We build observation craft to order for single police forces, and several now ask for an unmanned helicopter with a steerable camera. One officer should be able to unload it, start it and watch a scene from above.

1. About 40 craft a year, each in its own force's colours.
2. Works cost under €9,000 per craft, with no more than €3,000 of tooling in all.
3. It lifts 8 kg of extra equipment under its belly, hung from M5 threads.
4. It carries our 20x zoom camera: 12 V, 0.45 kg, body 88 x 50 x 54 mm, lens front 90 mm ahead of the body's middle. The camera turns through a full circle and tilts from level to straight down, shielded from grit.
5. It hovers for 25 minutes with full load on one filling or charge.
6. Ready to fly, but without fuel and belly load, it weighs at most 13.5 kg.
7. The rotor disc is at most 2.0 m across. Stowed with its blades still attached, the craft fits a van locker of 1,700 x 400 x 700 mm.
8. It lands fully loaded at 1 m/s without a permanent bend.
9. Control and live picture reach 800 m.
10. If drive power fails in the air, the pilot can still steer the heading down to the ground. If the radio link or the control supply is lost, the rotor loses its drive without anyone's help.
11. It flies in dry weather at 0 to 35 °C, from grass and gravel.
12. Routine wear items are changed with hand tools, with the drive in place.

**Design reasoning**

**What 8 kg and 25 minutes ask for**

1. **Load cases.** I budget 10.8 kg dry and allow 12 kg in the sums. With 0.7 kg of fuel and 8 kg of load, take-off is 20.7 kg, or 203 N of lift.

2. **A 1.8 m rotor.** Its disc of 2.54 m² needs 1.16 kW ideally (203^1.5 / √(2 × 1.225 × 2.54)), so about 2.2 kW with blade, tail and gear losses. A 1.5 m rotor would need about 2.6 kW. Stock 800 mm carbon blades give 1.8 m, inside the 2 m limit, and need no blade mould.

3. **Petrol, not batteries.** 2.2 kW for 25 minutes is 0.92 kWh, about 6 kg of cells at 150 Wh/kg. With a 1 kg motor replacing an engine group of about 3.6 kg, dry mass would pass 14 kg. A bought 46 cc two-stroke twin gives 3.2 N m, or 3.1 kW at 9,300 rpm. The tank holds 0.95 L.

**Getting engine power to two rotors**

4. **Vertical crankshaft behind the mast.** One spur pair then drives the rotor; a horizontal crankshaft would add a bevel pair at full power. Eleven teeth on 73 give 6.64:1, so 1,400 rpm and 21 N m. Hover at full load takes about 15 N m (2.2 kW / 147 rad/s). The tooth load is 3.2 N m / 6.9 mm = 465 N, on a 16 mm face between a hardened pinion and a glass-filled nylon gear. The nylon tooth's root sees over 50 MPa; its life at that, warm and damp, must be worked out before release. The gear is cut deep to leave room for swelling.

5. **Centrifugal clutch and freewheel.** The clutch is open at idle, so closing the throttle removes the drive. It should carry about 4.7 N m at flying speed, to be tested. The 30 N m freewheel lets the rotor overrun a dead engine.

6. **Tail driven from the mast.** The crown gear sits above the freewheel, so the tail turns, and steers, as long as the rotor does. Its 75:15 teeth give 7,000 rpm. A belt in the boom would need retensioning; I use an 8 x 1 mm aluminium tube. One middle bearing would leave spans near 495 mm, which whirl at about 5,000 rpm. Two leave 350 mm at most and about 9,700 rpm, before the softness of their rubber cups.

**Holding the rotor and steering it**

7. **Head.** A 250 g blade with its centre near 490 mm pulls 0.25 × 0.49 × 147² = 2.6 kN. One through spindle balances the two pulls, so the head block is spared them. Each grip has two radial bearings and a thrust bearing behind an M5 class 12.9 screw, at 2,647 N / 14.2 mm² = 186 MPa.

8. **Control forces.** A flybar steadies the rotor and blends into the blade pitch. Three servos lift the swashplate 9.5 mm each way for 24° of collective. At 12° a blade resists with about 0.4 N m, or 15 N at its 26 mm arm. Each servo gives 1 N m running, or 55 N at its 18 mm horn. The tail servo stalls at 3.2 N m, which is 133 N at the pitch slider.

**A frame that can be made 40 times a year**

9. **Two 3 mm plates, 60 mm apart.** A milled or moulded box would need large blanks or tools. Laser-cut 6061 plates carry servos, tank and blocks directly. The bearing blocks are dowelled, with the holes reamed through plate and block together, because gear centres depend on them. Each set therefore stays together.

10. **Boom.** A 25 x 0.8 mm tube takes the 20 N tail thrust at 51 MPa where it leaves the frame (20 N × 914 mm / 357 mm³), before the two struts help.

11. **Legs as springs.** Each 7075 leg, 27 x 6 mm at its root, yields at 503 MPa × 162 mm³ / 138 mm = 590 N, after about 15 mm. Four store 18 J. Landing at 1 m/s needs 10.4 J plus 3 J from the weight as it sinks. The legs sweep 28 mm aft, which puts the feet 146 mm ahead of the mast and 152 mm behind. Swept forward, they would leave the rear pair 68%, or 9.1 J, and it stores 9 J.

12. **Belly load.** Three cross bars carry M5 threads. At the legs' limit they push with 2,360 N, or 114 N per kg, so 8 kg pulls 910 N on one bar: 165 MPa beside its thread, below the 276 MPa yield.

**Seeing straight down**

13. **Camera ball.** The camera hangs in a clear 232 mm dome on four rubber mounts. The seam leans 18°, which puts the ring's edge about 14° aft of straight down; the 40 mm lens needs 11° at full zoom. Whether the ring shows at wide angle is to be checked with the camera. Belts on pulleys of 30 and 40 teeth turn 270° of servo travel into 360° of pan and more than the 180° of tilt used. They give 0.7 and 1.3 N m. A camera 20 mm off balance needs 0.09 N m.

**Heat, fuel and current**

14. **Cooling and exhaust.** A fan on the crankshaft blows through a shroud and cowl past both cylinders. The muffler hangs at the left with its outlet aft, away from the dome. The fuel taps stand outboard on a metal shelf between them and it, only 9 mm above its shell; how hot the taps get is still to be measured.

15. **Two supplies.** A 7.4 V pack feeds the controls, with no fuse ahead of the flight servos: a blown fuse would cost the craft. An 11.1 V pack feeds camera and transmitter, so servo peaks don't disturb the picture. An ignition cut-out grounds the magneto when its pulse or supply is lost. Tail and satellite leads run along the boom; camera leads pass down the hollow pan shaft and hang in a loop for the tilt.

**Making**

- Frames, keels and trays: laser-cut plate, tapped where screws need it; no moulds.
- Blocks, clamps and levers: milled 6061, mostly from plate with side holes made in a jig.
- Hubs, collars and main grips: turned. The mast is thick tube, hardened and ground; spindle and tail shaft are cut from ground shafting.
- Legs: laser-cut, bent soft at 36 mm radii, then hardened to T6.
- Canopy, boxes and shroud: sintered PA12. Moulds for eight canopy pieces would break the tooling limit. The canopy is split into lengths and painted in each force's colours.
- Dome: two halves formed from acrylic sheet.
- Muffler: stainless tube and sheet, spun nose, TIG welded.
- Bought: engine, carburettors, blades, servos, bevel gears, bearings, freewheel, links, tank and most electronics.

**Assembly and service**

1. Build mast, gears and bearing blocks as a core; close the upper frames on its dowels.
2. Raise the engine with cowl, fan and clutch into the bell.
3. Slide in the boom with its torque tube.
4. Add keels, lower frames, muffler, taps, legs and skids; then struts and tail.
5. Fit swashplate, head, fuel system, camera and electrics.
6. Close the dome, then fit canopy and blades; balance and track them.

Spark plugs come out from the right through 20 mm holes. A hand-held starter's belt reaches its pulley through the open right keel, which saves carrying a starter.

**Check against the brief**

The model that follows still lacks the exhaust guard, a seal round the pan housing and stronger leg screws; it can't be released without them, nor before the buyer has answered the questions below.

- Volume and colours: met by processes that need little tooling and by painted shells.
- Cost and tooling: not costed; both must be priced before release. Laser-cut frames, sintered covers, stock blades and the bought engine serve them.
- 8 kg load: met on power and bar strength; lift to be tested. The muffler takes the left side of the belly room, and its hot pipe passes close ahead of the middle thread. Safe handling of the load and landing on dry grass are missed until a vented steel guard keeps load, hands and grass off pipe and muffler. Still to be worked out are its hold round the muffler's clips, its way past the middle thread and the leg screws, vents that let air through but no grass, and its weight.
- Camera: travel met, 360° of pan and from 20° above level to past straight down. The airframe blocks the level view aft, the dome's 16 mm ring crosses the level view to either side, and pan must unwind at its ends. Will the buyer turn the craft to see past airframe and ring? Grit can still enter by the 1 mm gap round the pan housing, which needs a seal.
- 25 minutes: to be tested; 2.2 kW at 0.65 kg/kWh gives about 29.
- Dry mass: met on the 10.8 kg estimate, and still at the 12 kg allowed in the sums; to be weighed.
- Disc: met, 1.8 m.
- Locker: met, about 1,510 x 355 x 611 mm with blades folded aft and tail blades upright; about 640 high if the flybar leans.
- 1 m/s landing: met on the sum for the legs' leaves in a level touchdown, to be tested. The four legs store 18 J against 13.4 J. The front pair takes the larger share, 152 / 298 = 51%, or 6.8 J, and stores 9 J; one leg alone would bend, so a tilted touchdown has to be worked out. Not in that sum, the two M4 stainless screws at each root pull 2.9 kN each at the leg's limit (590 N × 138 mm / 28 mm), or 331 MPa, and the outer one more, perhaps past the 450 MPa at which A2-70 stainless yields; stronger ones must be fitted.
- 800 m: to be tested.
- Drive failure and lost link: provided for; to be tested.
- Weather: cylinder temperature at 35 °C to be tested. The mechanics are open, so rain is excluded and the open gears are greased before flight. Grease holds grit, so their wear over gravel needs a trial.
- Service: met for plugs, filters and blades; missed for the clutch liner, which is reached only with the engine lowered, and for the nylon main gear, which needs an upper frame off. Can the buyer accept these as workshop jobs?
- Other weak spots: only 10 mm between the two discs in plan, to be checked with the boom flexing, and no rotor brake. The officer starts the engine under the blades, so the autopilot grounds the magneto above 3,000 rpm, short of the 3,900 at which the clutch shoes reach their liner, until he or she stands clear and frees the throttle by radio; whether that acts before the clutch bites is to be tested. After landing, nobody may go near until the blades stand still; does the buyer want a brake added?

design.py (build123d, millimetres) builds the pieces and their assembly, and ends with product, the parts list, where each made piece names the folder of its shop programs. Its other words: bodies: what moves as one, the first standing still; joins: how the copies of a body hold; joints: a tree, each at 0 in the pose drawn; stops: copies that meet at the end of a range; loops: pins that close a linkage; couples: gears, screws, belts and cables; cables: drawn only; order: each copy with the way it comes from, and how far; show: about six seconds of the product at work; carries: the load of its use; yearly: how many are made in a year; spec: the ratings, loads, sizes and flows of such a product; drives: what moves each axis; tools: tool points with their payload; balances: it walks, flies, swims or balances; tolerances: datums, sizes and fits that matter, by piece. Part 1 of 5:

FILE: design.py
"""Unmanned police surveillance helicopter: petrol twin, Bell-Hiller head, torque tube tail, camera ball in the nose.

The mast stands on x = y = 0, the nose points to -x, and the craft's left side is -y.
"""

import functools
import math
from bisect import bisect
from collections import defaultdict
from contextlib import contextmanager, nullcontext
from itertools import accumulate

from build123d import *


X, Y, Z = Vector(1, 0, 0), Vector(0, 1, 0), Vector(0, 0, 1)
SIDES = (-1, 1)
ON_BASE = (Align.CENTER, Align.CENTER, Align.MIN)

# Standard parts
PITCH = {2: 0.4, 2.5: 0.45, 3: 0.5, 4: 0.7, 5: 0.8, 6: 1}
CLEAR = {2: 2.2, 3: 3.4, 4: 4.5, 5: 5.5}
LEAD_IN, TIGHT, JOURNAL = 0.3, 0.01, 0.005  # bearing seats are TIGHT under size, journals JOURNAL over
BEARINGS = {  # bore, outside, width, inner ring's shoulder
    "6900": (10, 22, 6, 13.8), "6805": (25, 37, 7, 28.8), "688": (8, 16, 5, 10.6), "695": (5, 13, 4, 7.6),
    "684": (4, 9, 4, 5.6), "F683": (3, 7, 3, 4.3), "698": (8, 19, 6, 11.5), "MR105": (5, 10, 4, 6.8), "F695": (5, 13, 4, 7.6)}
FLANGES = {"F695": (15, 1), "F683": (8.1, 0.8)}
FLANGE_T = FLANGES["F695"][1]
CIRCLIP_T, CIRCLIP_GROOVE = 1.2, (23.9, 1.3)  # DIN 471 25 x 1.2
DOWEL_D, DOWEL_L = 2.5, 8
THRUSTS = {"F8": (8, 16, 5), "F5": (5, 10, 4)}
SERVO_CASE, SERVO_WINDOW, SERVO_MIDDLE = (40.4, 20), (41.8, 21.4), -10.1  # standard servo, about its output; its float tightens a belt
SERVO_HOLES = [(SERVO_MIDDLE + x, y) for x in (-24.75, 24.75) for y in (-5, 5)]
SERVO_EAR, SERVO_UP, SERVO_DOWN, SPLINE_D, SPLINE_TOP = 2.5, 10, 26.7, 5.9, 15.4
HORN_R, HORN_TOP = 18, 17.5
BALL_D, BALL_STAND, BALL_FLAT, EYE_W, EYE_REACH, EYE_THREAD, ROD_D = 6, 5, 2.3, 2.4, 13, 8.5, 2.5
LEVER_T, LEVER_BORE = 5, 4.5

# Canopy. Rows: x, half width, bottom, top, fullness above and below the widest line
CANOPY_ROWS = [
    (-337, 14, 403, 437, 3, 2.5), (-329, 35, 385, 439, 3.2, 2.8), (-306, 61, 342, 440, 3.4, 3.2), (-275, 82, 288, 441, 3.4, 3.8),
    (-240, 94, 234, 441, 3.4, 4), (-203, 98, 209, 441, 3.4, 4), (-150, 97, 231, 441, 3.2, 4), (-60, 90, 268, 440, 3, 4),
    (0, 83, 286, 440, 2.8, 3.8), (60, 74, 296, 438, 2.6, 3.5), (160, 57, 312, 421, 2.4, 3), (260, 38, 329, 402, 2.3, 2.6),
    (359, 19, 346, 384, 2.2, 2.2)]
CANOPY_WALL = 1.6
SEAM_Z, SEAM_SLOPE, WIDEST_UNDER_SEAM = 398, -0.072, 6
CANOPY_FRONT_EDGE = [(-345, 396), (-322, 390), (-276, 354), (-240, 306), (-209, 242), (-190, 195)]
BELLY_OPENING = [(-260, 60), (20, 60, 200), (120, 40, 200), (171, 38, 12)]  # x, half width, radius
STRAKES = [((-155, 378), (-112, 297)), ((-107, 381), (-70, 305))]
BEAD_FROM, BEAD_R, BEAD_W = (73, 333), 11, 3  # runs aft and curls round the rear post's screw
CANOPY_POSTS = [(-199, 419, 50, 98), (166, 356, 15, 56)]  # x, z, post's length, screw seat's y
HOOD_SCREWS = [(-64, 409, 91), (205, 389, 48)]  # x, z, seat's y
CHIN_OUTLINE = [(-184, 262, 8), (-195, 214, 20), (-179, 163, 8), (-128, 182, 50), (-99, 228, 80), (-78, 276, 6)]
CHIN_SCREWS, CHIN_Y = [(-170, 212), (-118, 248)], (39.5, 58)

# Frames, 3 mm plate
FRAME_IN, PLATE_T, TRAY_T, BAR = 30, 3, 2, 10
FRAME_OUT, RAIL_OUT = FRAME_IN + PLATE_T, FRAME_IN + 2 * PLATE_T
BAR_HOLE_Y = 15
DECK_Z, RAIL_Z, KEEL_Z = 392, (189, 204), 126
KEEL_SLOTS = [(-49, -42), (39, 46)]
KILL_LEAD_SLOT = (10, 23)  # the only opening behind the switch box, aft of the header and of the cowl's hot air
NOSE_BARS, GYRO_BARS, KEEL_BARS = (-252, -183, -85), (108, 144), (-135, 10, 95)
HARD_POINT = 5  # the payload hangs on an M5 thread in the middle of each keel bar
GUIDE_BAR, STAY_BAR = (51, 417), (-83, 196)
TANK_AT, TANK_SIZE, TANK_R = (-122, 333), (92, 136, 86), 16

# Landing gear
SKID_Y, SKID_D, SKID_WALL, SKID_TAIL, SKID_KNEE, SKID_TOE, SKID_RISE, SKID_R = 168, 14, 1.5, 199, -262, 41, 27, 70
LEG_X, LEG_T, LEG_ROOT_W, LEG_W, LEG_FOOT_W, LEG_SWEEP, LEG_R, LEG_TOP = (-174, 124), 6, 27, 23, 14, -28, 36, 160  # a negative sweep sets the feet aft
LEG_BENDS, LEG_ROOT, LEG_FLATS, LEG_HOLES = (52, 26, 12), 2, (92, 22), (74, 63, 52)
LEG_SCREW_Y, BEAM_H, BEACON_Y = (9, 23), 24, 90
BEAM_SCREWS = [(dx, 19) for dx in (-6, 6)]

# Engine, clutch and main gears
MODULE, GEAR_TEETH, PINION_TEETH, PINION_SHIFT, BACKLASH, BEVEL_MODULE = 1.25, 73, 11, 0.35, 0.1, 1
GEAR_SHIFT = -0.5  # deeper than the pinion's shift asks: room for the nylon to swell with damp and heat
CRANK_X = MODULE * (GEAR_TEETH + PINION_TEETH) / 2
ENGINE_Z, CRANKCASE_H, SPIGOT_D, ENGINE_BOLTS = 196, 78, 22, [(x, y) for x in (-21, 21) for y in (-21, 21)]
LOWER_MOUNT_T, UPPER_MOUNT_T, LOWER_MOUNT_SCREWS, UPPER_MOUNT_SCREWS, UPPER_MOUNT_DOWEL = 8, 6, (-10, 10), (-59, -42), -50
UPPER_MOUNT_FRONT, SHROUD_WALL, SHROUD_LUG = -64, 1.6, 3
SHROUD_BOLTS, SHROUD_FEET = [(-54.5, -24), (-54.5, 24)], [(11, -26), (11, 26)]
COWL_FRONT, COWL_HALF, COWL_Z, COWL_T, COWL_FLAP = -97, FRAME_IN - 0.5, (-6, 110.5), 1, 50
PLUG_X, PLUG_Y, PLUG_HOLE = -82, 25, 20  # the hole passes a 14 mm box spanner, 19 across
PLUG_CAP, COIL_Y = [(PLUG_HOLE - 0.5, 5), (13, 12)], 29  # the cap's collar closes that hole
STARTER_Z, STARTER_SEAT, STARTER_STUB, STARTER_GATE = 177, 193, 12, 24  # the right keel is open aft of x = STARTER_GATE
FAN_D, FAN_DISC, FAN_BLADE_H, SHROUD_Z, MAGNET_R, SENSOR_ANGLE, SENSOR_H = 76, 3, 14.5, (6.5, 25), 32, 136, 12.5
FAN_Z, CLUTCH_Z, BELL_Z, CLUTCH_T, CLUTCH_D, CLUTCH_BOLT_R = 293, 307, 308, 7, 49, 11.5
BAY_TOP = CLUTCH_Z + 2
SHOE_GAP, SHOE_NECK, SHOE_ARC, SHOE_PILOT = 0.2, 1.8, (35, 157), 3
FAN_BORE, FAN_KEYWAY = 10.02, [(-1.5, 0), (1.5, 0), (1.5, 6.4), (-1.5, 6.4)]  # keyway DIN 6885, 3 wide
GEAR_BLOCK_Z, GEAR_BLOCK_T, GEAR_BLOCK_SCREWS, GEAR_BLOCK_DOWELS = 321, 12, (-6, 26, 60), (3, 51)
TOP_BLOCK_Z, TOP_BLOCK_T, TOP_BLOCK_SCREWS = 412, 10, (-10, 10)
GEAR_Z, GEAR_T, GEAR_WEB, GEAR_BOLT_R, GEAR_BOLTS = 334, 16, (4.5, 10.5), 18, 8
PINION_Z, PINION_TOP, PINION_PILOT = 320, GEAR_Z + GEAR_T + 1, 7
HUB_Z, HUB_L, FREEWHEEL_D, FREEWHEEL_W, SLEEVE_Z, SLEEVE_D, SLEEVE_L = 334.5, 17, 22, 12, 332, 14, 36
MAST_D, MAST_BORE, MAST_Z, MAST_SLIDE_D, MAST_SLIDE_Z = 10, 4.5, (313, 527), 9.96, 432
COLLAR_PIN_Z, CROWN_PIN_Z, HEAD_BOLT_Z = 316.5, 363, 519
CROWN_TEETH, TAKE_OFF_TEETH, MITRE_TEETH, MITRE_BACK, TAKE_OFF_BACK = 75, 15, 16, 15, 46
GEAR_SCREW, FLAT_R, FLAT_W = 2.7, 2.1, 5  # a bevel gear's set screw, from its back, and the flat that it bears on
CARB_X, CARB_Z, CARB_T, CARB_BOLT = (-14, 42), 240, 26, 11
INLET_Y, INSULATOR_T, PAPER_T, GASKET_T = 27, 3, 0.5, 1
CARB_Y = INLET_Y + INSULATOR_T + 2 * PAPER_T
THROTTLE_Y, THROTTLE_X, THROTTLE_ARM, THROTTLE_SWING = -CARB_Y - CARB_T / 2, -63, 14, 37.5
CYLINDER_Z = (15, 57)
AIR_BOX, FILTER_T, FILTER_PLEATS = (55, 58, 30), 4, [((x, -16), (x, 16)) for x in (-6, 6)]

# Muffler
MUFFLER_Y, MUFFLER_Z, MUFFLER_D, MUFFLER_X, MUFFLER_WALL = -70, 86, 80, (-135, 95), 1
MUFFLER_NOSE_L, NECK_D, NECK_L, MUFFLER_CLIPS = 48, 22, 40, (-113, 66)
OUTLET_D, OUTLET_L, OUTLET_DROP, PIPE_SUNK = 16, 40, 8, 8  # the gas leaves aft, away from the dome
EXHAUST_X, EXHAUST_Z, EXHAUST_BOLT, HEADER_D, HEADER_R, HEADER_BEND, HEADER_TAIL = -15, 180, 17, 16, 32, 60, 32

# Rotor head
ROTOR_R, SPINDLE_Z, BLADE_BOLT_R, ROOT_T, CHORD, BLADE_NOSE, BLADE_T, DROOP = 900, 580, 101, 18, 66, 18, 8.5, 11
BLADE_FOLD, TAIL_FOLD = [-106, 97], [-98, 98]
HOUSING_HALF, HOUSING_D, GRIP_X, GRIP_FLAT, GRIP_SLOT, GRIP_ARM_SCREWS = 38, 22, 40, 12.5, 37, (11, 20)
GRIP_THRUST, GRIP_SPAN = 24, 30  # from the grip's inner end to its thrust bearing and to its outer bearing
SPINDLE_HALF, HEAD_Z, HEAD_HALF, HEAD_TOP = GRIP_X + GRIP_SPAN + 6, 512, (14, 9), 594
FLYBAR_Z, FLYBAR_D, FLYBAR_HALF, PADDLE_SPAN, PADDLE_CHORD, PADDLE_INSERT = 539, 4, 270, (245, 335), 50, (5.6, 8.2)
FLYBAR_THREAD = FLYBAR_HALF - PADDLE_SPAN[0] + 5
SEESAW_HALF, CAGE_HALF, CAGE_T, CAGE_SCREW_Y, BUTTON_H = (7, 49, 6), (31, 58), 10, 54, 17
SEESAW_SWING, SEESAW_BEARING_X, FLYBAR_FLAT_R = 15, HEAD_HALF[0] + FLANGES["F683"][1], 1.7
SEESAW_WINDOW = HEAD_HALF[1] * math.tan(math.radians(SEESAW_SWING)) + SEESAW_HALF[2] / math.cos(math.radians(SEESAW_SWING))
SEESAW_RELIEF = (7, 4.3)  # diameter and depth: behind each flybar bearing only the outer ring bears
MIX_PIVOT, MIX_OUT, MIX_IN, MIX_X, MIX_W = 42.5, 26, 13.5, 8, 5
MIX_BALL_X = MIX_X + LEVER_T + BALL_STAND
WASHOUT_Z, WASHOUT_HALF, WASHOUT_PIVOT, WASHOUT_IN, WASHOUT_OUT, GUIDE_PINS = 493, (13, 8, 6), 8.5, 25, -30, [(8, 5), (-8, -5)]
SWASH_Z, SWASH_INNER_R, SWASH_OUTER_R, SWASH_ARMS = 460, 22, 39, (0, 120, 240)
SWASH_FOOT, SWASH_BEARING_Z, RETAINER_T, RETAINER_BOLT_R = -17, -14, 1, 23.5
GUIDE_AT = Vector(GUIDE_BAR[0] - (BAR + TRAY_T) / 2, 0, SWASH_Z)
SIDE_SERVO, REAR_SERVO, THROTTLE_SERVO = (-32, 392), (57, 396), (-50, 318)  # outputs

# Tail
BOOM_Z, BOOM_D, BOOM_WALL, BOOM_X, CLAMP_D, BOOM_TIES = 364, 25, 0.8, (92, 1032), 31, (280, 460, 640)
SADDLE_X, SADDLE_SCREWS, SADDLE_BOLT_Y, CAP_H = (104, 148), [(-5, -11), (5, -11)], 18, 14.5
TAKE_OFF_SCREWS, TAKE_OFF_DOWELS = ([(TAKE_OFF_BACK + dx, BOOM_Z + dz) for dz in (-5, 5)] for dx in (4, 12))
TUBE_D, TUBE_WALL, TUBE_X, TUBE_BEARINGS, STUB_PLUG = 8, 1, (60, 1033), (370, 690), 20
TAIL_X, TAIL_Y, TAIL_R, TAIL_ANGLE, TAIL_BOLT_R, TAIL_ROOT_T = 1062, 66, 152, 4, 42, 5
MITRE_TURN = 180 / MITRE_TEETH - TAIL_ANGLE
STUB_FLAT = STUB_PLUG + TUBE_X[0] - TAKE_OFF_BACK + GEAR_SCREW
TAIL_CASE_Y, TAIL_GRIP_X, TAIL_ARM, TAIL_BALL_X = (-20, 15), 10, 13, 7.5
TAIL_FLATS = [y - TAIL_CASE_Y[0] for y in (GEAR_SCREW - MITRE_BACK, TAIL_Y)]
SLIDER_Y, SLIDER_DROP, YOKE_Y, CRANK_PIVOT, BRACKET_SCREWS = 27, 24, 35.5, 24, [(-19.5, -14), (-19.5, 10)]
SLIDER_SCREWS, YOKE_FACE = [(0, -10.4), (0, 10.4)], TAIL_BALL_X - LEVER_T / 2 - 1
TAIL_SERVO_X, TAIL_ROD_Z = 969, 332.5
TAIL_SERVO_Z = TAIL_ROD_Z - BALL_STAND - HORN_TOP
FIN_X, FIN_SCREWS, PINCH_Z = 903, (-21, -29), 19
STRUT_FOOT, STRUT_HEAD, STRUT_D, STRUT_END_L = (126, 47, 225), (762, 18, 356), 7, 16
STABILISER_Z, STABILISER_SCREW_Y, GPS_SIZE, GPS_TIES, TAIL_HUB_HALF = 381, 13, (78, 30, 16), (-13, 24), 24.5
STRUT_BLOCK_SCREWS = [(STRUT_FOOT[0] + dx, 210) for dx in (-5, 5)]
STRUT_RUN = math.hypot(STRUT_HEAD[0] - STRUT_FOOT[0], STRUT_HEAD[2] - STRUT_FOOT[2])
STRUT_TOE_IN = math.degrees(math.atan2(STRUT_FOOT[1] - STRUT_HEAD[1], STRUT_RUN))
STRUT_L, BRACE_AT, BRACE_L = round(math.dist(STRUT_FOOT, STRUT_HEAD)) - 2 * STRUT_END_L - 1, 328, 80

# Camera ball
DOME_AT, DOME_R, DOME_WALL, DOME_LEAN, DOME_RIB, DOME_SCREW_TILT = Vector(-297, 0, 270), 116, 1.8, 18, 1, 2.5
DOME_SCREWS, DOME_WASHER = range(30, 360, 60), (2.3, 5, 1)
MOUNT_H, MOUNTS = 15, [(-19, -20), (-19, 20), (65, -22), (65, 22)]
GIMBAL_Z = DECK_Z + PLATE_T + MOUNT_H
PAN_HOUSING_Z, PAN_BOLT_R, SADDLE_T, FLANGE_BOLT_R = 380, 12, 5, 9.5
YOKE_HALF, CHEEK_T, BRIDGE_Z, BRIDGE_T, BRIDGE_SCREWS = 33, 6, 350, 8, (-9, 9)
CAMERA_HALF, CAMERA_DIP = (44, 25, 27), 15
CAMERA_LOOP = [(62, 38), (71, 12), (58, 6), (39.9, 21)]  # x, z from the tilt axis: the leads' slack, down to the camera's back
BELT_CENTRES, BELT_W, SMALL_PULLEY, LARGE_PULLEY = 64.9, 6, 30, 40  # GT2 belt, 200 long
SERVO_BELT_Z, PULLEY_BELT_Z, PAN_SPACER, TILT_SPACER = 16.5, 11.5, 8, 6
TILT_SERVO = (-SERVO_MIDDLE, math.sqrt(BELT_CENTRES ** 2 - SERVO_MIDDLE ** 2))

# Electrics
BOARD_X, BOARD_SIZE, BOARD_LIFT = -134, (86, 44, 1.6), 5
BOARD_HOLES = [(x, y) for x in (-38.5, 38.5) for y in (-17.5, 17.5)]
OUTLETS = ("beacons", "throttle servo", "tail servo", "rear servo", "right servo", "left servo", "pan servo", "tilt servo")
SOCKETS = {"supply": (-36, -3), "autopilot": (16, 16), "switch box": (-3, -16), "video supply": (20, -16), "video": (29, -16),
           **{name: (-16 + 7.4 * k, 0) for k, name in enumerate(OUTLETS)}}
BATTERY_SIZE, BATTERY_Y, STRAP_W = (104, 34, 25), 45, 16
SWITCH_BOX_AT, SWITCH_BOX, SWITCH_X, METER_X = (-2, 165), (76, 38, 30), (8, 22), -15
SWITCH_BOX_SCREWS = [(x, y) for x in (-33, 33) for y in (-14, 14)]
VIDEO_AT, VIDEO_SCREWS = (150, 286), [(0, -14), (0, 14)]

# Fuel taps. Their shelf stands between the fuel and the muffler, and carries them out past its side
FUEL_TAPS, FUEL_TEE, TEE_ARM, NIPPLE_D, TAP_NECK = [(87, 169), (71, 144)], Vector(CARB_X[1] + 9, -43, 190), 9, 2.5, 12
SHELF_X, SHELF_Y, SHELF_Z, SHELF_SCREWS = (62, 96, 107), -114, 135, [(101, 146), (101, 157)]
SHELF_SLANT = [(SHELF_X[1], SHELF_Y + 12), (SHELF_X[2], -FRAME_OUT - 12)]
SHELF_FACE = [(SHELF_X[1], 177, 6), (79, 177, 6), (SHELF_X[0], 150, 6)]
SHELF_FOOT = [(SHELF_X[2], 162, 3), (95, 162, 3), (88, 149, 3), (SHELF_X[0], 149, 3)]

# Turned pieces: outer and inner steps (diameter, length) from z = 0 up
GEAR_HUB = [(44, 4), (28, HUB_L - 4)], [(FREEWHEEL_D - 0.06, HUB_L)]
HUB_BUSH = [(25, 1), (FREEWHEEL_D - 0.02, (HUB_L - FREEWHEEL_W) / 2)], [(SLEEVE_D + 0.04, (HUB_L - FREEWHEEL_W) / 2 + 1)]
CLUTCH_BELL = [(CLUTCH_D + 5, 12), (13, 7), (10 + JOURNAL, 6)], [(CLUTCH_D + 2, 10), (6, 10.5), (PINION_PILOT, 4.5)]
CLUTCH_LINER = [(CLUTCH_D + 1.95, 8)], [(CLUTCH_D, 8)]
PINION_BLANK = [(6, 7), (4.6, 2), (PINION_PILOT - 0.01, 4), (11, 1), (MODULE * (PINION_TEETH + 2 + 2 * PINION_SHIFT), GEAR_T + 0.5), (10, 0.5), (8 + JOURNAL, 5)], None
STARTER_PULLEY = [(50, 2), (42, 6), (50, 2), (16, STARTER_SEAT - STARTER_Z - 10)], [(6, STARTER_SEAT - STARTER_Z)]
MAST = [(MAST_D, MAST_SLIDE_Z - MAST_Z[0]), (MAST_SLIDE_D, MAST_Z[1] - MAST_SLIDE_Z)], None  # ground under size where swashplate and washout slide
SPINDLE = [(8, 2 * SPINDLE_HALF)], None
TAIL_SHAFT = [(5, TAIL_Y + 6 - TAIL_CASE_Y[0])], None
BOOM = [(BOOM_D, BOOM_X[1] - BOOM_X[0])], None
COLLAR = [(13, 1), (19, 7)], [(MAST_D + 0.02, 8)]
SWASH_INNER = [(25 + 2 * JOURNAL, 1.7), CIRCLIP_GROOVE, (25 + 2 * JOURNAL, 7), (28, 3), (2 * (SWASH_INNER_R - BALL_STAND), 8)], [(17.5, 14), (19 - 0.04, 7)]
GUIDE_SLEEVE = [(4, 8)], [(2.1, 8)]
GUIDE_ROLLER = [(8, 0.8), (6, 3.4), (8, 0.8)], [(4.1, 5)]
PIVOT_BUSH = [(7, 1), (LEVER_BORE - 0.04, LEVER_T + 0.1)], [(3.05, LEVER_T + 1.1)]
LINK_BUSH = [(7, 6.5), (LEVER_BORE - 0.04, LEVER_T + 0.1)], [(3.05, LEVER_T + 6.6)]
SPINDLE_HOUSING = [(HOUSING_D - 0.02, 2 * HOUSING_HALF)], [(16, 8), (10, 2 * HOUSING_HALF - 16), (16, 8)]
THROTTLE_COUPLER = [(11, 16)], [(4.05, 16)]
HEAD_BUTTON = [(10, BUTTON_H - 3), (36, 3)], None
MAIN_GRIP = [(24, 3), (28, 68)], [(19 - TIGHT, 6), (12, GRIP_THRUST - 6), (16, GRIP_SPAN - GRIP_THRUST - 0.2), (19 - TIGHT, 6.2), (19.5, 35)]
DRIVE_STUB = [(5.95, STUB_PLUG), (7, 6), (5 + JOURNAL, 18)], None
TAIL_HUB = [(5 + JOURNAL, 12.5), (6.6, 6), (12, 12), (6.6, 6), (5 + JOURNAL, 12.5)], None
SLIDER_SLEEVE = [(10, 1), (8 + JOURNAL, 5), (7.54, 9), (7, 15)], [(5.05, 30)]  # longer than the crank's offset, so that it doesn't cock
PAN_HOUSING = [(32, GIMBAL_Z - PAN_HOUSING_Z)], [(16 - TIGHT, 5), (13, GIMBAL_Z - PAN_HOUSING_Z - 10), (16 - TIGHT, 5)]
PAN_SHAFT = [(26, 4), (10.5, 18), (8 + JOURNAL, 54)], [(5, 76)]
DRIVEN_TRUNNION = [(26, 3), (10.5, 5), (8 + JOURNAL, 27)], None
IDLE_TRUNNION = [(26, 3), (10.5, 5), (8 + JOURNAL, 6)], None


# ---------------------------------------------------------------- sketches and features


def polar(radius, degrees):
    return radius * math.cos(math.radians(degrees)), radius * math.sin(math.radians(degrees))


def at(point, z=Z, x=None):
    """The place with its origin at point and its z (and x) along the given ways."""
    return Location(Plane(Vector(point), x_dir=x, z_dir=z))


def spot(place, *point):
    """Where a point of a placed piece lies."""
    return (place * Pos(*point)).position


def way(place, direction=Z):
    """Where a direction of a placed piece points."""
    return spot(place, *direction) - place.position


def outline(corners, plane=Plane.XY, radius=0):
    """A face through corners (u, v) or (u, v, radius)."""
    points, runs = [Vector(*c[:2]) for c in corners], []
    for k, corner in enumerate(corners):
        p, r = points[k], corner[2] if len(corner) > 2 else radius
        a, b = (points[k - 1] - p).normalized(), (points[(k + 1) % len(points)] - p).normalized()
        half = math.radians(a.get_angle(b)) / 2
        runs.append([p + a * (r / math.tan(half)), p + (a + b).normalized() * (r / math.sin(half) - r), p + b * (r / math.tan(half))] if r else [p])
    edges = []
    for run, following in zip(runs, runs[1:] + runs[:1]):
        if len(run) == 3:
            edges.append(Edge.make_three_point_arc(*run))
        if (following[0] - run[-1]).length > 1e-6:
            edges.append(Edge.make_line(run[-1], following[0]))
    face = Face(Wire(edges))
    return plane * (face if face.normal_at().Z > 0 else -face)


def panel(u0, u1, v0, v1, radius=0, plane=Plane.XY):
    return outline([(u0, v0), (u1, v0), (u1, v1), (u0, v1)], plane, radius)


def both_sides(corners):
    """Corners on one side of the u axis, and their mirror image."""
    return [*corners, *((u, -v, *radius) for u, v, *radius in corners[::-1])]


def level(z):
    return Plane.XY.offset(z)


def stepped(steps, lead):
    """The (radius, z) line of steps (diameter, length), its two ends chamfered by lead: inward if positive."""
    ends = [0, *accumulate(length for _, length in steps)]
    line = [(d / 2, z) for k, (d, _) in enumerate(steps) for z in ends[k:k + 2]]
    (r0, z0), (r1, z1) = line[0], line[-1]
    first = [(r0 - lead, z0), (r0, z0 + abs(lead))] if r0 and lead else [line[0]]
    last = [(r1, z1 - abs(lead)), (r1 - lead, z1)] if r1 and lead else [line[-1]]
    return first + line[1:-1] + last


def turned(outside, inside=None, lead=LEAD_IN):
    """The half section of a turned piece that stands on z = 0, from its outer and inner steps (diameter, length)."""
    inside = inside or [(0, sum(length for _, length in outside))]
    return outline(stepped(outside, lead) + stepped(inside, -lead)[::-1], Plane.XZ)


def pin(d, length, points, along=Z, mode=Mode.ADD):
    """Round bosses from each point on."""
    add([Solid.make_cylinder(d / 2, length, Plane(Vector(*p), z_dir=along)) for p in points], mode=mode)


def drill(d, depth, points, along=Z):
    pin(d, depth, points, along, Mode.SUBTRACT)


def seat(d, depth, points, along=Z):
    """Bearing seats, with a lead-in at the mouth."""
    d -= TIGHT
    drill(d, depth, points, along)
    add([Solid.make_cone(d / 2 + LEAD_IN, d / 2, LEAD_IN, Plane(Vector(*p), z_dir=along)) for p in points], mode=Mode.SUBTRACT)


def tap(d, depth, points, along=Z):
    """Blind threads, with the core hole three pitches deeper."""
    drill(d, depth, points, along)
    drill(d - PITCH[d], depth + 3 * PITCH[d], points, along)


def tap_sides(points, d=3, depth=8, half=FRAME_IN):
    """Threads at (x, z) in both faces that lie against the side plates."""
    for side in SIDES:
        tap(d, depth, [(x, side * half, z) for x, z in points], Y * -side)


def dowel_sides(points):
    """Reamed holes at (x, z) in both faces that lie against the side plates."""
    for side in SIDES:
        drill(DOWEL_D, DOWEL_L - PLATE_T + 1, [(x, side * FRAME_IN, z) for x, z in points], Y * -side)


def channel(u0, u1, v0, v1, t, plane):
    """The section of a sheet with its web on v0 and both edges bent up to v1, at a radius of one thickness."""
    return outline([(u0, v1), (u0, v0, 2 * t), (u1, v0, 2 * t), (u1, v1), (u1 - t, v1), (u1 - t, v0 + t, t), (u0 + t, v0 + t, t), (u0 + t, v1)], plane)


def ring_of(radius, count, z=0, start=0):
    return [(*polar(radius, start + 360 * k / count), z) for k in range(count)]


def servo_seat(x, y, turn, thickness):
    """Window and four M3 threads for a standard servo with its output at x, y; turn is 1, or -1 end for end."""
    middle, (length, width) = x + turn * SERVO_MIDDLE, SERVO_WINDOW
    extrude(panel(middle - length / 2, middle + length / 2, y - width / 2, y + width / 2, 1.6), thickness, mode=Mode.SUBTRACT)
    drill(3, thickness, [(x + turn * u, y + v) for u, v in SERVO_HOLES])


def flank(module, teeth, shift, addendum, dedendum):
    """(radius, half angle) along an involute tooth's flank, from root to tip."""
    pressure, pitch_r = math.radians(20), module * teeth / 2
    base, root, tip = pitch_r * math.cos(pressure), pitch_r + module * (shift - dedendum), pitch_r + module * (shift + addendum)
    half = (module * (math.pi / 2 + 2 * shift * math.tan(pressure)) - BACKLASH) / (2 * pitch_r) + math.tan(pressure) - pressure
    start = max(base, root)
    radii = [root] * (root < base) + [start, (start + tip) / 2, tip]
    return [(r, half - math.tan(a := math.acos(min(base / r, 1))) + a) for r in radii]


def spur_outline(teeth, shift, plane):
    side, edges = flank(MODULE, teeth, shift, 1, 1.25), []
    for k in range(teeth):
        up, down, following = ([polar(r, 360 * n / teeth + sign * math.degrees(a)) for r, a in side] for n, sign in ((k, -1), (k, 1), (k + 1, -1)))
        edges += [Edge.make_three_point_arc(*up[-3:]), Edge.make_line(up[-1], down[-1]), Edge.make_three_point_arc(*down[-3:]), Edge.make_line(down[0], following[0])]
        edges += [Edge.make_line(*run[:2]) for run in (up, down) if len(side) > 3]
    face = Face(Wire(edges))
    return plane * (face if face.normal_at().Z > 0 else -face)


def aerofoil(plane, chord, thickness, nose, rise=0, tail=0.8):
    """A symmetric four-digit section with its nose at u = nose and a blunt tail toward -u."""
    stations = [(k / 10) ** 2 for k in range(11)]
    halves = [5 * thickness * (0.2969 * s ** 0.5 - 0.126 * s - 0.3516 * s ** 2 + 0.2843 * s ** 3 - 0.1036 * s ** 4) + s * tail / 2 for s in stations]
    upper, lower = ([Vector(nose - s * chord, rise + sign * h) for s, h in zip(stations, halves)] for sign in (1, -1))
    return plane * Face(Wire([Edge.make_spline(upper[::-1] + lower[1:], parameters=list(range(21))), Edge.make_line(lower[-1], upper[-1])]))


# ---------------------------------------------------------------- canopy and dome


def seam_z(x):
    return SEAM_Z + SEAM_SLOPE * x


def canopy_section(x, half, bottom, top, above, below):
    """Two superellipse arches that meet on the widest line."""
    mid, edges = seam_z(x) - WIDEST_UNDER_SEAM, []
    for high, power in ((top - mid, above), (bottom - mid, below)):
        turns = [k * math.pi / 400 for k in range(401)]
        fine = [Vector(x, half * math.copysign(abs(math.cos(t)) ** (2 / power), math.cos(t)), mid + high * round(math.sin(t), 9) ** (2 / power)) for t in turns]
        run = [0, *accumulate((b - a).length for a, b in zip(fine, fine[1:]))]
        spots = [(bisect(run, s := run[-1] * k / 16) - 1, s) for k in range(1, 16)]
        points = [fine[0], *(fine[i] + (fine[i + 1] - fine[i]) * ((s - run[i]) / (run[i + 1] - run[i])) for i, s in spots), fine[-1]]
        ways = [Z * math.copysign(run[-1] / 16, sign * high) for sign in (1, -1)]
        edges.append(Edge.make_spline(points, ways, parameters=list(range(17)), scale=False))
    return Wire(edges)


def even(rows, count=32):
    """Rows at even steps, on curves that pass through the given ones without overshoot."""
    steps = [math.hypot(b[0] - a[0], max(abs(v - u) for u, v in zip(a[1:4], b[1:4]))) for a, b in zip(rows, rows[1:])]
    rates = [[(v - u) / h for u, v in zip(a, b)] for a, b, h in zip(rows, rows[1:], steps)]
    slopes = [rates[0], *([2 * p * q / (p + q) if p * q > 0 else 0 for p, q in zip(a, b)] for a, b in zip(rates, rates[1:])), rates[-1]]
    for i in range(count):
        s, k = i * sum(steps) / (count - 1), 0
        while k < len(steps) - 1 and s > steps[k]:
            s, k = s - steps[k], k + 1
        t, h = s / steps[k], steps[k]
        yield [(1 + 2 * t) * (1 - t) ** 2 * a + t * (1 - t) ** 2 * h * p + t * t * (3 - 2 * t) * b + t * t * (t - 1) * h * q
               for a, b, p, q in zip(rows[k], rows[k + 1], slopes[k], slopes[k + 1])]


@functools.cache
def canopy_body(wall=0.0):
    """The pod as one solid, or the room that lies a wall's thickness inside it, open at the boom."""
    rows, last = [], len(CANOPY_ROWS) - 1
    for k, row in enumerate(CANOPY_ROWS):
        a, b = CANOPY_ROWS[max(k - 1, 0)], CANOPY_ROWS[min(k + 1, last)]
        inset = [wall * math.hypot(1, (b[i] - a[i]) / (b[0] - a[0]) * (k > 0)) for i in (1, 2, 3)]
        rows.append((row[0] + wall * (k in (0, last)), row[1] - inset[0], row[2] + inset[1], row[3] - inset[2], *row[4:]))
    return Solid.make_loft([canopy_section(*row) for row in even(rows)])


def seam_slab(x0, x1, low, high, y0=-120, y1=120):
    """What lies from low to high above the hood's seam."""
    corners = [(x0, seam_z(x0) + low), (x1, seam_z(x1) + low), (x1, seam_z(x1) + high), (x0, seam_z(x0) + high)]
    return Solid.extrude(outline(corners, Plane.XZ.offset(-y0)), Y * (y1 - y0))


def hood(x0, x1):
    zone = seam_slab(x0, x1, 0.2, 100)
    with BuildPart() as cover:
        add(canopy_body() & zone)
        add(canopy_body(CANOPY_WALL), mode=Mode.SUBTRACT)
        with BuildSketch(level(SEAM_Z)):
            with Locations((4, 0)):
                Ellipse(50, 57)
        extrude(amount=60, mode=Mode.SUBTRACT)
        for x, z, *_, face in [CANOPY_POSTS[0], *HOOD_SCREWS]:
            for side in SIDES if x0 < x < x1 else ():
                pin(9, 8, [(x, side * face, z)], Y * -side)
                drill(CLEAR[3], 8, [(x, side * face, z)], Y * -side)
    return cover.part


def make_front_hood():
    return hood(-350, 0)


def make_rear_hood():
    return hood(0, 370)


@functools.cache
def side_shell(x0, x1):
    """A length of the left flank. The two lengths are bonded at a rib and painted as one"""
    skin, hold, room = canopy_body(), canopy_body(CANOPY_WALL / 2), canopy_body(CANOPY_WALL)
    with BuildPart() as shell:
        add((skin & seam_slab(x0, x1, -260, 0, y1=-0.1)) - room)
        add((hold & seam_slab(max(x0, -3), min(x1, 3), -260, -1, y1=-1)) - canopy_body(6))
        for x, z, *_, face in [CANOPY_POSTS[0], *HOOD_SCREWS]:
            if x0 < x < x1:  # tabs behind the hood
                add(hold & seam_slab(x - 8, x + 8, -12, -1, y1=15 - face))
                add(seam_slab(x - 8, x + 8, -1, 11, 8 - face, 15 - face))
                drill(4, 7, [(x, 8 - face, z)], Y)
        for x, z, length, face in CANOPY_POSTS:
            if x0 < x < x1:
                if z < seam_z(x):
                    pin(12, face - FRAME_OUT - length, [(x, -face, z)], Y)
                drill(CLEAR[3], 15, [(x, -face, z)], Y)
        if x0 < 0:
            for (xa, za), (xb, zb) in STRAKES:
                strip = outline([(xa, za), (xa + 10, za), (xb + 20, zb + 4), (xb, zb)], Plane.XZ.offset(50))
                add((canopy_body(-2) & Solid.extrude(strip, Y * -70)) - hold)
            extrude(outline([*CANOPY_FRONT_EDGE, (-345, 195)], Plane.XZ), 120, mode=Mode.SUBTRACT)
            with Locations(DOME_AT):
                Sphere(DOME_R + 3, mode=Mode.SUBTRACT)
            drill(48, 30, [(DOME_AT.X, 0, PAN_HOUSING_Z - 10)])
        else:
            (xa, za), (xb, zb), inner = BEAD_FROM, CANOPY_POSTS[1][:2], BEAD_R - BEAD_W
            bead = [(xa, za), (xb + BEAD_R, zb - BEAD_R, BEAD_R - 1), (xb + BEAD_R, zb + BEAD_R, BEAD_R - 1), (xb - 4, zb + BEAD_R),
                    (xb - 4, zb + inner), (xb + inner, zb + inner, inner - 1), (xb + inner, zb - inner, inner - 1), (xa, za + BEAD_W)]
            add((canopy_body(-1) & Solid.extrude(outline(bead, Plane.XZ.offset(30)), Y * -70)) - hold)
        extrude(outline(both_sides(BELLY_OPENING), level(190)), 145, mode=Mode.SUBTRACT)
    return shell.part


def mirrored(part, plane=Plane.XZ):
    with BuildPart() as other:
        add(part)
        mirror(about=plane, mode=Mode.REPLACE)
    return other.part


def make_left_front_shell():
    return side_shell(-350, 0)


def make_right_front_shell():
    return mirrored(make_left_front_shell())


def make_left_rear_shell():
    return side_shell(0, 370)


def make_right_rear_shell():
    return mirrored(make_left_rear_shell())


def chin_sections(wall):
    """Outlines of the chin fairing, from its rim out to its crown."""
    middle, (rim, crown) = Vector(-146, 228), CHIN_Y
    for y, size in ((rim, 1), (rim + 8, 0.97), (rim + 14, 0.89), (crown, 0.74)):
        size -= wall / 38
        corners = [(middle.X + (x - middle.X) * size, middle.Y + (z - middle.Y) * size, r * size) for x, z, r in CHIN_OUTLINE]
        yield outline(corners, Plane.XZ.offset(y - wall * (y - rim) / (crown - rim)))


def make_left_chin():
    """The fairing over the front post, set in under the flank's edge."""
    with BuildPart() as chin:
        loft(list(chin_sections(0)))
        loft(list(chin_sections(CANOPY_WALL)), mode=Mode.SUBTRACT)
        feet = [(x, -FRAME_OUT, z) for x, z in CHIN_SCREWS]
        pin(10, CHIN_Y[1] - FRAME_OUT - 0.5, feet, -Y)
        drill(CLEAR[3], 30, feet, -Y)
        drill(6.5, 10, [(x, -FRAME_OUT - 21, z) for x, z in CHIN_SCREWS], -Y)
    return chin.part


def make_right_chin():
    return mirrored(make_left_chin())


def dome_screw_ways(side=1):
    """Outward directions of the screws round the seam, in the dome's own axes."""
    flat, rise = polar(1, DOME_SCREW_TILT)
    return [Vector(*polar(flat, a), side * rise) for a in DOME_SCREWS]


DOME_UP = Vector(math.cos(math.radians(DOME_LEAN)), 0, math.sin(math.radians(DOME_LEAN)))  # the pan axis, in the dome's own axes


def dome_half(neck):
    with BuildPart() as dome:
        Sphere(DOME_R, rotation=(0, 0, 180))
        Sphere(DOME_R - DOME_WALL, rotation=(0, 0, 180), mode=Mode.SUBTRACT)
        split(bisect_by=level(DOME_RIB))
        for out in dome_screw_ways():
            drill(2.6, 5, [out * (DOME_R + 1)], -out)
        if neck:
            drill(neck, 8, [DOME_UP * (DOME_R + 1)], -DOME_UP)
    return dome.part


def make_front_dome():
    return dome_half(0)


def make_rear_dome():
    return dome_half(34)


def make_dome_ring():
    inner, face = DOME_R - 8, DOME_R - DOME_WALL - 0.2
    saddle = PAN_HOUSING_Z - DOME_AT.Z
    under = Plane(DOME_UP * (saddle - SADDLE_T), x_dir=Y, z_dir=DOME_UP)
    half = [(DOME_R, DOME_RIB - 0.15), (face, DOME_RIB - 0.15), (face - 0.3, 8), (inner, 8)]
    with BuildPart() as ring:
        extrude(outline([(-17, -34), (17, -34), (17, 17, 16), (-17, 17, 16)], under), SADDLE_T)  # tongue under the pan housing
        Sphere(face - 0.1, rotation=(0, 0, 180), mode=Mode.INTERSECT)
        revolve(outline([(-r, z) for r, z in half] + [(-r, -z) for r, z in half[::-1]], Plane.XZ), Axis.Z)
        drill(13, SADDLE_T, [under.origin], DOME_UP)
        drill(CLEAR[3], SADDLE_T, [under.from_local_coords(p) for p in ring_of(PAN_BOLT_R, 4, start=45)], DOME_UP)
        for out in dome_screw_ways(1) + dome_screw_ways(-1):
            drill(1.7, 10, [out * DOME_R], -out)
    return ring.part


# ---------------------------------------------------------------- frames and landing gear

RAIL_MID = sum(RAIL_Z) / 2
RAIL_SCREWS = [(x, RAIL_MID) for x in (-172, -120, 109, 128)]
HANGER_SCREWS = [(x, RAIL_MID) for x in (-45, 0)]
DECK_BARS = [(x, DECK_Z - BAR / 2) for x in NOSE_BARS + GYRO_BARS]
BLOCK_SCREWS = [*TAKE_OFF_SCREWS, *((x, GEAR_BLOCK_Z + GEAR_BLOCK_T / 2) for x in GEAR_BLOCK_SCREWS), *((x, TOP_BLOCK_Z + TOP_BLOCK_T / 2) for x in TOP_BLOCK_SCREWS)]
CORE_SCREWS = [*DECK_BARS, GUIDE_BAR, *BLOCK_SCREWS, *((x + dx, BOOM_Z + dz) for x in SADDLE_X for dx, dz in SADDLE_SCREWS)]
ENGINE_TOP_SCREWS = [(CRANK_X + x, ENGINE_Z + CRANKCASE_H + UPPER_MOUNT_T / 2) for x in UPPER_MOUNT_SCREWS]
DOWELS = {"Gear block": [(x, GEAR_BLOCK_Z + GEAR_BLOCK_T / 2) for x in GEAR_BLOCK_DOWELS], "Top block": [(0, TOP_BLOCK_Z + TOP_BLOCK_T / 2)],
          "Take off block": TAKE_OFF_DOWELS, "Upper engine plate": [(CRANK_X + UPPER_MOUNT_DOWEL, ENGINE_TOP_SCREWS[0][1])]}
ENGINE_FOOT_SCREWS = [(CRANK_X + x, ENGINE_Z - LOWER_MOUNT_T / 2) for x in LOWER_MOUNT_SCREWS]
LEG_BEAM_SCREWS = [(x + dx, LEG_TOP + dz) for x in LEG_X for dx, dz in BEAM_SCREWS]
KEEL_SCREWS = [(x, KEEL_Z + BAR / 2) for x in KEEL_BARS]
PLUGS = [(CRANK_X + PLUG_X, ENGINE_Z + z) for z in CYLINDER_Z]


def tank_outline(grow, centre=(0, 0), plane=Plane.XY):
    (x, z), w, h = centre, TANK_SIZE[0] / 2 + grow, TANK_SIZE[2] / 2 + grow
    return panel(x - w, x + w, z - h, z + h, TANK_R + grow, plane)


def make_upper_frame():
    foot, ear, strap = RAIL_Z[0], CANOPY_POSTS[0][0], BOARD_X
    edge = [(-259, DECK_Z, 2), (-259, 381, 2), (-222, 372, 30), (-181, 325, 40), (-181, foot, 2), (-76, foot, 2), (-76, 204, 4), (-92, 212, 8),
            (-88, 276, 10), (-66, 280, 10), (-58, 295, 8), (-15, 295, 6), (-15, 271, 4), (15, 271, 4), (15, BAY_TOP, 3), (101, BAY_TOP, 5), (101, foot, 2),
            (136, foot, 2), (136, 264, 4), (164, 264, 6), (164, 322, 20), (175, 348, 10), (175, 368, 10), (152, DECK_Z, 3), (100, DECK_Z),
            (100, 412, 8), (64, 412, 4), (59, 424, 4), (-20, 424, 6), (-28, 410, 6), (-75, 410, 6), (-75, DECK_Z),
            (strap + 10, DECK_Z), (strap + 10, DECK_Z - 3, 1.5), (strap - 10, DECK_Z - 3, 1.5), (strap - 10, DECK_Z),
            (ear + 7, DECK_Z), (ear + 7, 426, 6), (ear - 7, 426, 6), (ear - 7, DECK_Z)]
    with BuildPart() as frame:
        extrude(outline(edge), PLATE_T)
        for window in (tank_outline(2, TANK_AT), panel(-38, 38, 333, 361, 4), panel(-10, 30, 370, 406, 8), panel(80, 135, 320, 342, 10), panel(-160, -128, 212, 272, 12)):
            extrude(window, PLATE_T, mode=Mode.SUBTRACT)
        servo_seat(*SIDE_SERVO, 1, PLATE_T)
        servo_seat(*REAR_SERVO, -1, PLATE_T)
        servo_seat(*THROTTLE_SERVO, -1, PLATE_T)
        drill(CLEAR[3], PLATE_T, [*CORE_SCREWS, *ENGINE_TOP_SCREWS, STAY_BAR, *((VIDEO_AT[0] + x, VIDEO_AT[1] + z) for x, z in VIDEO_SCREWS)])
        drill(3, PLATE_T, [*RAIL_SCREWS, *CHIN_SCREWS, *STRUT_BLOCK_SCREWS, *(post[:2] for post in CANOPY_POSTS)])
        drill(DOWEL_D, PLATE_T, [point for points in DOWELS.values() for point in points])
        drill(12, PLATE_T, [(VIDEO_AT[0] - 21, VIDEO_AT[1])])
        drill(5.5, PLATE_T, [(REAR_SERVO[0] - HORN_R, REAR_SERVO[1])])  # lets a driver reach the rear horn's ball
    return frame.part


def make_lower_frame():
    (front, rear), (low, high) = LEG_X, RAIL_Z
    with BuildPart() as frame:
        extrude(outline([(front - 11, high, 3), (front - 11, LEG_TOP), (front + 11, LEG_TOP), (front + 14, low, 10), (CRANK_X - 30, low, 5),
                         (CRANK_X - 20, low - 3, 5), (CRANK_X + 20, low - 3, 5), (CRANK_X + 30, low, 5), (rear - 14, low, 10),
                         (rear - 11, LEG_TOP), (rear + 12, LEG_TOP), (rear + 12, high, 3)]), PLATE_T)
        for x in LEG_X:
            extrude(panel(x - 6, x + 6, LEG_TOP + 4, LEG_TOP + 14, 3), PLATE_T, mode=Mode.SUBTRACT)
        drill(CLEAR[3], PLATE_T, [*RAIL_SCREWS, *HANGER_SCREWS, *ENGINE_FOOT_SCREWS, *LEG_BEAM_SCREWS, STAY_BAR])
        drill(PLUG_HOLE, PLATE_T, PLUGS[:1])  # notch for the plug spanner
    return frame.part


def keel_plate(hanger_end, opening, slots):
    """Spans the leg beams, and hangs from the rail by a slotted panel in its middle."""
    (front, rear), top, waist = LEG_X, LEG_TOP + BEAM_H + 2, KEEL_Z + 13
    with BuildPart() as keel:
        extrude(outline([(front - 11, top, 2), (front - 11, LEG_TOP), (front + 14, LEG_TOP), (front + 18, KEEL_Z, 12), (rear - 18, KEEL_Z, 6), (rear - 14, LEG_TOP),
                         (rear + 11, LEG_TOP), (rear + 11, top, 2), (rear - 24, top, 3), (rear - 36, waist + 3, 22), (hanger_end, waist, 4), (hanger_end, RAIL_Z[0] - 3, 4),
                         (72, RAIL_Z[0] - 3, 3), (72, RAIL_Z[1], 3), (-55, RAIL_Z[1], 3), (-55, waist, 4), (front + 34, waist, 24), (front + 20, top, 3)]), PLATE_T)
        for window in (*(panel(*slot, waist + 2, 184, 3) for slot in slots), panel(*opening, 152, 178, 6),
                       *(panel(x - 6, x + 6, LEG_TOP + 4, LEG_TOP + 14, 3) for x in LEG_X)):
            extrude(window, PLATE_T, mode=Mode.SUBTRACT)
        drill(CLEAR[3], PLATE_T, [*ENGINE_FOOT_SCREWS, *LEG_BEAM_SCREWS, *KEEL_SCREWS])
        drill(3, PLATE_T, HANGER_SCREWS)
    return keel.part


def make_keel():
    """The left keel, which carries the switch box and the tap shelf, and shields the box from the header."""
    with BuildPart() as keel:
        add(keel_plate(52, KILL_LEAD_SLOT, KEEL_SLOTS))
        drill(3, PLATE_T, [*SHELF_SCREWS, *((SWITCH_BOX_AT[0] + x, SWITCH_BOX_AT[1] + z) for x, z in SWITCH_BOX_SCREWS)])
    return keel.part


def make_right_keel():
    """Open for both runs of the starter's belt, and notched for the plug spanner"""
    with BuildPart() as keel:
        add(keel_plate(STARTER_GATE, (-26, STARTER_GATE - 7), KEEL_SLOTS[:1]))
        drill(PLUG_HOLE, PLATE_T, PLUGS[:1])
    return keel.part


def make_frame_bar():
    with BuildPart() as bar:
        Box(BAR, 2 * FRAME_IN, BAR)
        tap_sides([(0, 0)])
        drill(3, BAR, [(0, side * BAR_HOLE_Y, -BAR / 2) for side in SIDES])
    return bar.part


def make_payload_bar():
    with BuildPart() as bar:
        add(make_frame_bar())
        drill(HARD_POINT, BAR, [(0, 0, -BAR / 2)])
    return bar.part


def make_tap_shelf():
    (front, short, rear), bend = SHELF_X, 2 * TRAY_T
    plan = [(front, SHELF_Y), (short, SHELF_Y), *SHELF_SLANT, (rear, -FRAME_OUT), (front, -FRAME_OUT)]
    with BuildPart() as shelf:
        extrude(channel(SHELF_Y, -FRAME_OUT, SHELF_Z, SHELF_Z + 2 * bend, TRAY_T, Plane.YZ), rear)
        extrude(outline(plan, level(SHELF_Z)), 2 * bend, mode=Mode.INTERSECT)
        for top, y in ((SHELF_FACE, SHELF_Y + TRAY_T), (SHELF_FOOT, -FRAME_OUT)):
            extrude(outline([(front, SHELF_Z + bend), (top[0][0], SHELF_Z + bend), *top], Plane.XZ.offset(-y)), TRAY_T)
        drill(CLEAR[5], TRAY_T, [(x, SHELF_Y, z) for x, z in FUEL_TAPS], Y)
        drill(CLEAR[3], TRAY_T, [(x, -FRAME_OUT, z) for x, z in SHELF_SCREWS], -Y)
    return shelf.part


def bar_holes(xs):
    return [(x, side * BAR_HOLE_Y) for x in xs for side in SIDES]


def make_nose_plate():
    ear, edge = CANOPY_POSTS[0][0], BATTERY_Y + BATTERY_SIZE[1] / 2
    with BuildPart() as plate:
        extrude(outline(both_sides([(-325, 28, 9), (-235, 38, 20), (-190, edge, 10), (-78, edge, 6)])), PLATE_T)
        extrude(panel(-246, -196, -13, 13, 3), PLATE_T, mode=Mode.SUBTRACT)
        for side in SIDES:
            extrude(panel(ear - 7.5, ear + 7.5, side * (FRAME_IN - 0.3), side * (FRAME_OUT + 0.3), 0.5), PLATE_T, mode=Mode.SUBTRACT)
            extrude(panel(BOARD_X - 10, BOARD_X + 10, side * (edge - BATTERY_SIZE[1] - 3.5), side * (edge - BATTERY_SIZE[1]), 1.5), PLATE_T, mode=Mode.SUBTRACT)
        drill(38, PLATE_T, [(DOME_AT.X, 0)])
        drill(CLEAR[4], PLATE_T, [(DOME_AT.X + x, y) for x, y in MOUNTS])
        drill(CLEAR[3], PLATE_T, bar_holes(NOSE_BARS))
        drill(3, PLATE_T, [(BOARD_X + x, y) for x, y in BOARD_HOLES])
    return plate.part

def make_gyro_tray():
    with BuildPart() as tray:
        extrude(panel(GYRO_BARS[0] - 6, GYRO_BARS[1] + 6, -FRAME_OUT, FRAME_OUT, 4), TRAY_T)
        drill(CLEAR[3], TRAY_T, bar_holes(GYRO_BARS))
    return tray.part


CLIP_BOLTS = [(x, MUFFLER_Y + 30) for x in MUFFLER_CLIPS]
TRAY_SCREWS = bar_holes([*KEEL_BARS[::2], STAY_BAR[0]])


def make_bottom_tray():
    with BuildPart() as tray:
        extrude(panel(KEEL_BARS[0] - 12, KEEL_BARS[-1] + 8, -46, 46, 6), TRAY_T)
        for x0, x1 in ((-124, -94), (-73, -52), (EXHAUST_X - 28, EXHAUST_X + 28), (22, 48), (56, 84)):
            extrude(panel(x0, x1, -26, 26, 7), TRAY_T, mode=Mode.SUBTRACT)
        drill(CLEAR[3], TRAY_T, TRAY_SCREWS)
        drill(CLEAR[HARD_POINT], TRAY_T, [(x, 0) for x in KEEL_BARS[::2]])
        drill(4.2, TRAY_T, CLIP_BOLTS)  # for self-clinching nuts M3
    return tray.part


def make_leg_beam():
    with BuildPart() as beam:
        Box(LEG_W - 1, 2 * FRAME_IN, BEAM_H, align=ON_BASE)
        tap(4, 11, [(0, side * y, 0) for y in LEG_SCREW_Y for side in SIDES])
        tap_sides(BEAM_SCREWS)
    return beam.part


def leg_line():
    """The leg's middle line in (y, z): its straights' lengths, and its points with the middle of each bend."""
    radius, slopes = LEG_R + LEG_T / 2, [0, *accumulate(LEG_BENDS)]
    reach = SKID_Y - SKID_D / 2 - LEG_T / 2 - LEG_ROOT - radius - sum(polar(flat, slope)[0] for flat, slope in zip(LEG_FLATS, slopes))
    flats = [*LEG_FLATS, reach / polar(1, slopes[2])[0]]
    flats.append(LEG_TOP - LEG_T / 2 - radius - sum(polar(flat, slope)[1] for flat, slope in zip(flats, slopes)) - 1)
    points = [(Vector(LEG_ROOT, LEG_TOP - LEG_T / 2), 0)]
    for flat, slope, bend in zip(flats, slopes, (*LEG_BENDS, 0)):
        points.append((points[-1][0] + Vector(polar(flat, -slope)), slope))
        centre = points[-1][0] - Vector(polar(radius, 90 - slope))
        points += [(centre + Vector(polar(radius, 90 - a)), a) for a in (slope + bend / 2, slope + bend) if bend]
    return flats, points


def leg_edges(z):
    """Front and rear edge of a leg at a height: it narrows from its root, and sweeps aft under the knee."""
    knee = leg_line()[1][6][0].Y - 2
    under, over = max(0, (knee - z) / (knee - SKID_D / 2)), min(1, max(0, (z - knee) / (LEG_TOP - LEG_T - 1 - knee)))
    return [-LEG_SWEEP * under + side * (LEG_W + (LEG_FOOT_W - LEG_W) * under + (LEG_ROOT_W - LEG_W) * over) / 2 for side in SIDES]


def make_right_leg():
    """A leaf spring: the four store 18 J before they yield, a touchdown at 1.2 m/s with full load."""
    points = leg_line()[1]
    heights = (LEG_TOP + 1, LEG_TOP - LEG_T - 1, points[6][0].Y - 2, 0)
    with BuildPart() as leg:
        with BuildSketch(Plane.YZ):
            with BuildLine():
                faces = [[p + Vector(polar(side * LEG_T / 2, 90 - a)) for p, a in points] for side in SIDES]
                for line in faces:
                    for k in range(0, len(line), 3):
                        Line(*line[k:k + 2])
                        if k + 3 < len(line):
                            ThreePointArc(*line[k + 1:k + 4])
                for end in (0, -1):
                    Line(faces[0][end], faces[1][end])
            make_face()
        extrude(amount=50, both=True)
        side_view = [(leg_edges(z)[0], z) for z in heights] + [(leg_edges(z)[1], z) for z in heights[::-1]]
        extrude(outline(side_view, Plane.XZ), -200, mode=Mode.INTERSECT)
        drill(CLEAR[4], LEG_T, [(0, y, LEG_TOP - LEG_T) for y in LEG_SCREW_Y])
        drill(CLEAR[4], LEG_T, [(-LEG_SWEEP, SKID_Y - SKID_D / 2, SKID_D / 2)], -Y)
        shin, slope = points[6]
        out = Vector(0, *polar(1, 90 - slope))
        drill(2.2, 2 * LEG_T, [Vector(sum(leg_edges(z)) / 2, shin.X + (shin.Y - z) * out.Z / out.Y, z) + out * LEG_T for z in LEG_HOLES], -out)
    return leg.part


def make_left_leg():
    return mirrored(make_right_leg())


def bent_tube(d, wall, first, angle, radius, last):
    """A tube from the origin along +x that bends toward +z."""
    with BuildPart() as tube:
        with BuildLine(Plane.XZ) as line:
            Line((0, 0), (first, 0))
            bend = CenterArc((first, radius), radius, -90, angle)
            Line(bend @ 1, bend @ 1 + (bend % 1) * last)
        with BuildSketch(Plane.YZ):
            Circle(d / 2)
            Circle(d / 2 - wall, mode=Mode.SUBTRACT)
        sweep(path=line.line)
    return tube.part


def straight_tube(d, wall, length):
    with BuildPart() as tube:
        Cylinder(d / 2, length, align=ON_BASE)
        drill(d - 2 * wall, length, [(0, 0)])
    return tube.part


def make_skid():
    with BuildPart() as skid:
        add(bent_tube(SKID_D, SKID_WALL, SKID_TAIL - SKID_KNEE, SKID_RISE, SKID_R, SKID_TOE))
        drill(6.1, SKID_D, [(SKID_TAIL - x + LEG_SWEEP, -SKID_D / 2, 0) for x in LEG_X], Y)
    return skid.part


# ---------------------------------------------------------------- engine mounts, clutch and main drive


def revolved(steps, lead=LEAD_IN):
    with BuildPart() as piece:
        revolve(turned(*steps, lead), Axis.Z)
    return piece.part


def make_lower_engine_plate():
    with BuildPart() as plate:
        extrude(panel(-29, 29, -FRAME_IN, FRAME_IN, 3), LOWER_MOUNT_T)
        drill(30, LOWER_MOUNT_T, [(0, 0)])
        drill(CLEAR[4], LOWER_MOUNT_T, ENGINE_BOLTS)
        tap_sides([(x, LOWER_MOUNT_T / 2) for x in LOWER_MOUNT_SCREWS])
    return plate.part


def make_upper_engine_plate():
    with BuildPart() as plate:
        extrude(panel(UPPER_MOUNT_FRONT, 27, -FRAME_IN, FRAME_IN, 2), UPPER_MOUNT_T)
        extrude(panel(UPPER_MOUNT_FRONT + 3, -41, -18, 18, 6.5), UPPER_MOUNT_T, mode=Mode.SUBTRACT)  # air for the barrels
        drill(SPIGOT_D, UPPER_MOUNT_T, [(0, 0)])  # centres the crankcase's spigot under the bell
        drill(CLEAR[4], UPPER_MOUNT_T, ENGINE_BOLTS)
        drill(3, UPPER_MOUNT_T, SHROUD_BOLTS + SHROUD_FEET)
        tap_sides([(x, UPPER_MOUNT_T / 2) for x in UPPER_MOUNT_SCREWS])
        dowel_sides([(UPPER_MOUNT_DOWEL, UPPER_MOUNT_T / 2)])
    return plate.part


def make_starter_pulley():
    """The round belt of a hand-held electric starter is hooked over its free end through the right keel; starting draws its thread tight."""
    return revolved(STARTER_PULLEY)


def fan_blank():
    height = CLUTCH_Z - FAN_Z
    with BuildPart() as fan:
        Cylinder(9, height, align=ON_BASE)
        pin(32, 6, [(0, 0, height)], -Z)
        pin(FAN_D, FAN_DISC, [(0, 0, height)], -Z)
        with BuildSketch(level(height - FAN_DISC)):
            with PolarLocations(FAN_D / 2 - 6.7, 10, 18):
                SlotOverall(12.4, 2)
        extrude(amount=-FAN_BLADE_H)
        drill(4.1, height, ring_of(MAGNET_R, 2))
        drill(FAN_BORE, height, [(0, 0)])
        drill(4, height, ring_of(CLUTCH_BOLT_R, 2))
    return fan.part


def make_fan():
    with BuildPart() as fan:
        add(fan_blank())
        extrude(outline(FAN_KEYWAY), CLUTCH_Z - FAN_Z, mode=Mode.SUBTRACT)
    return fan.part
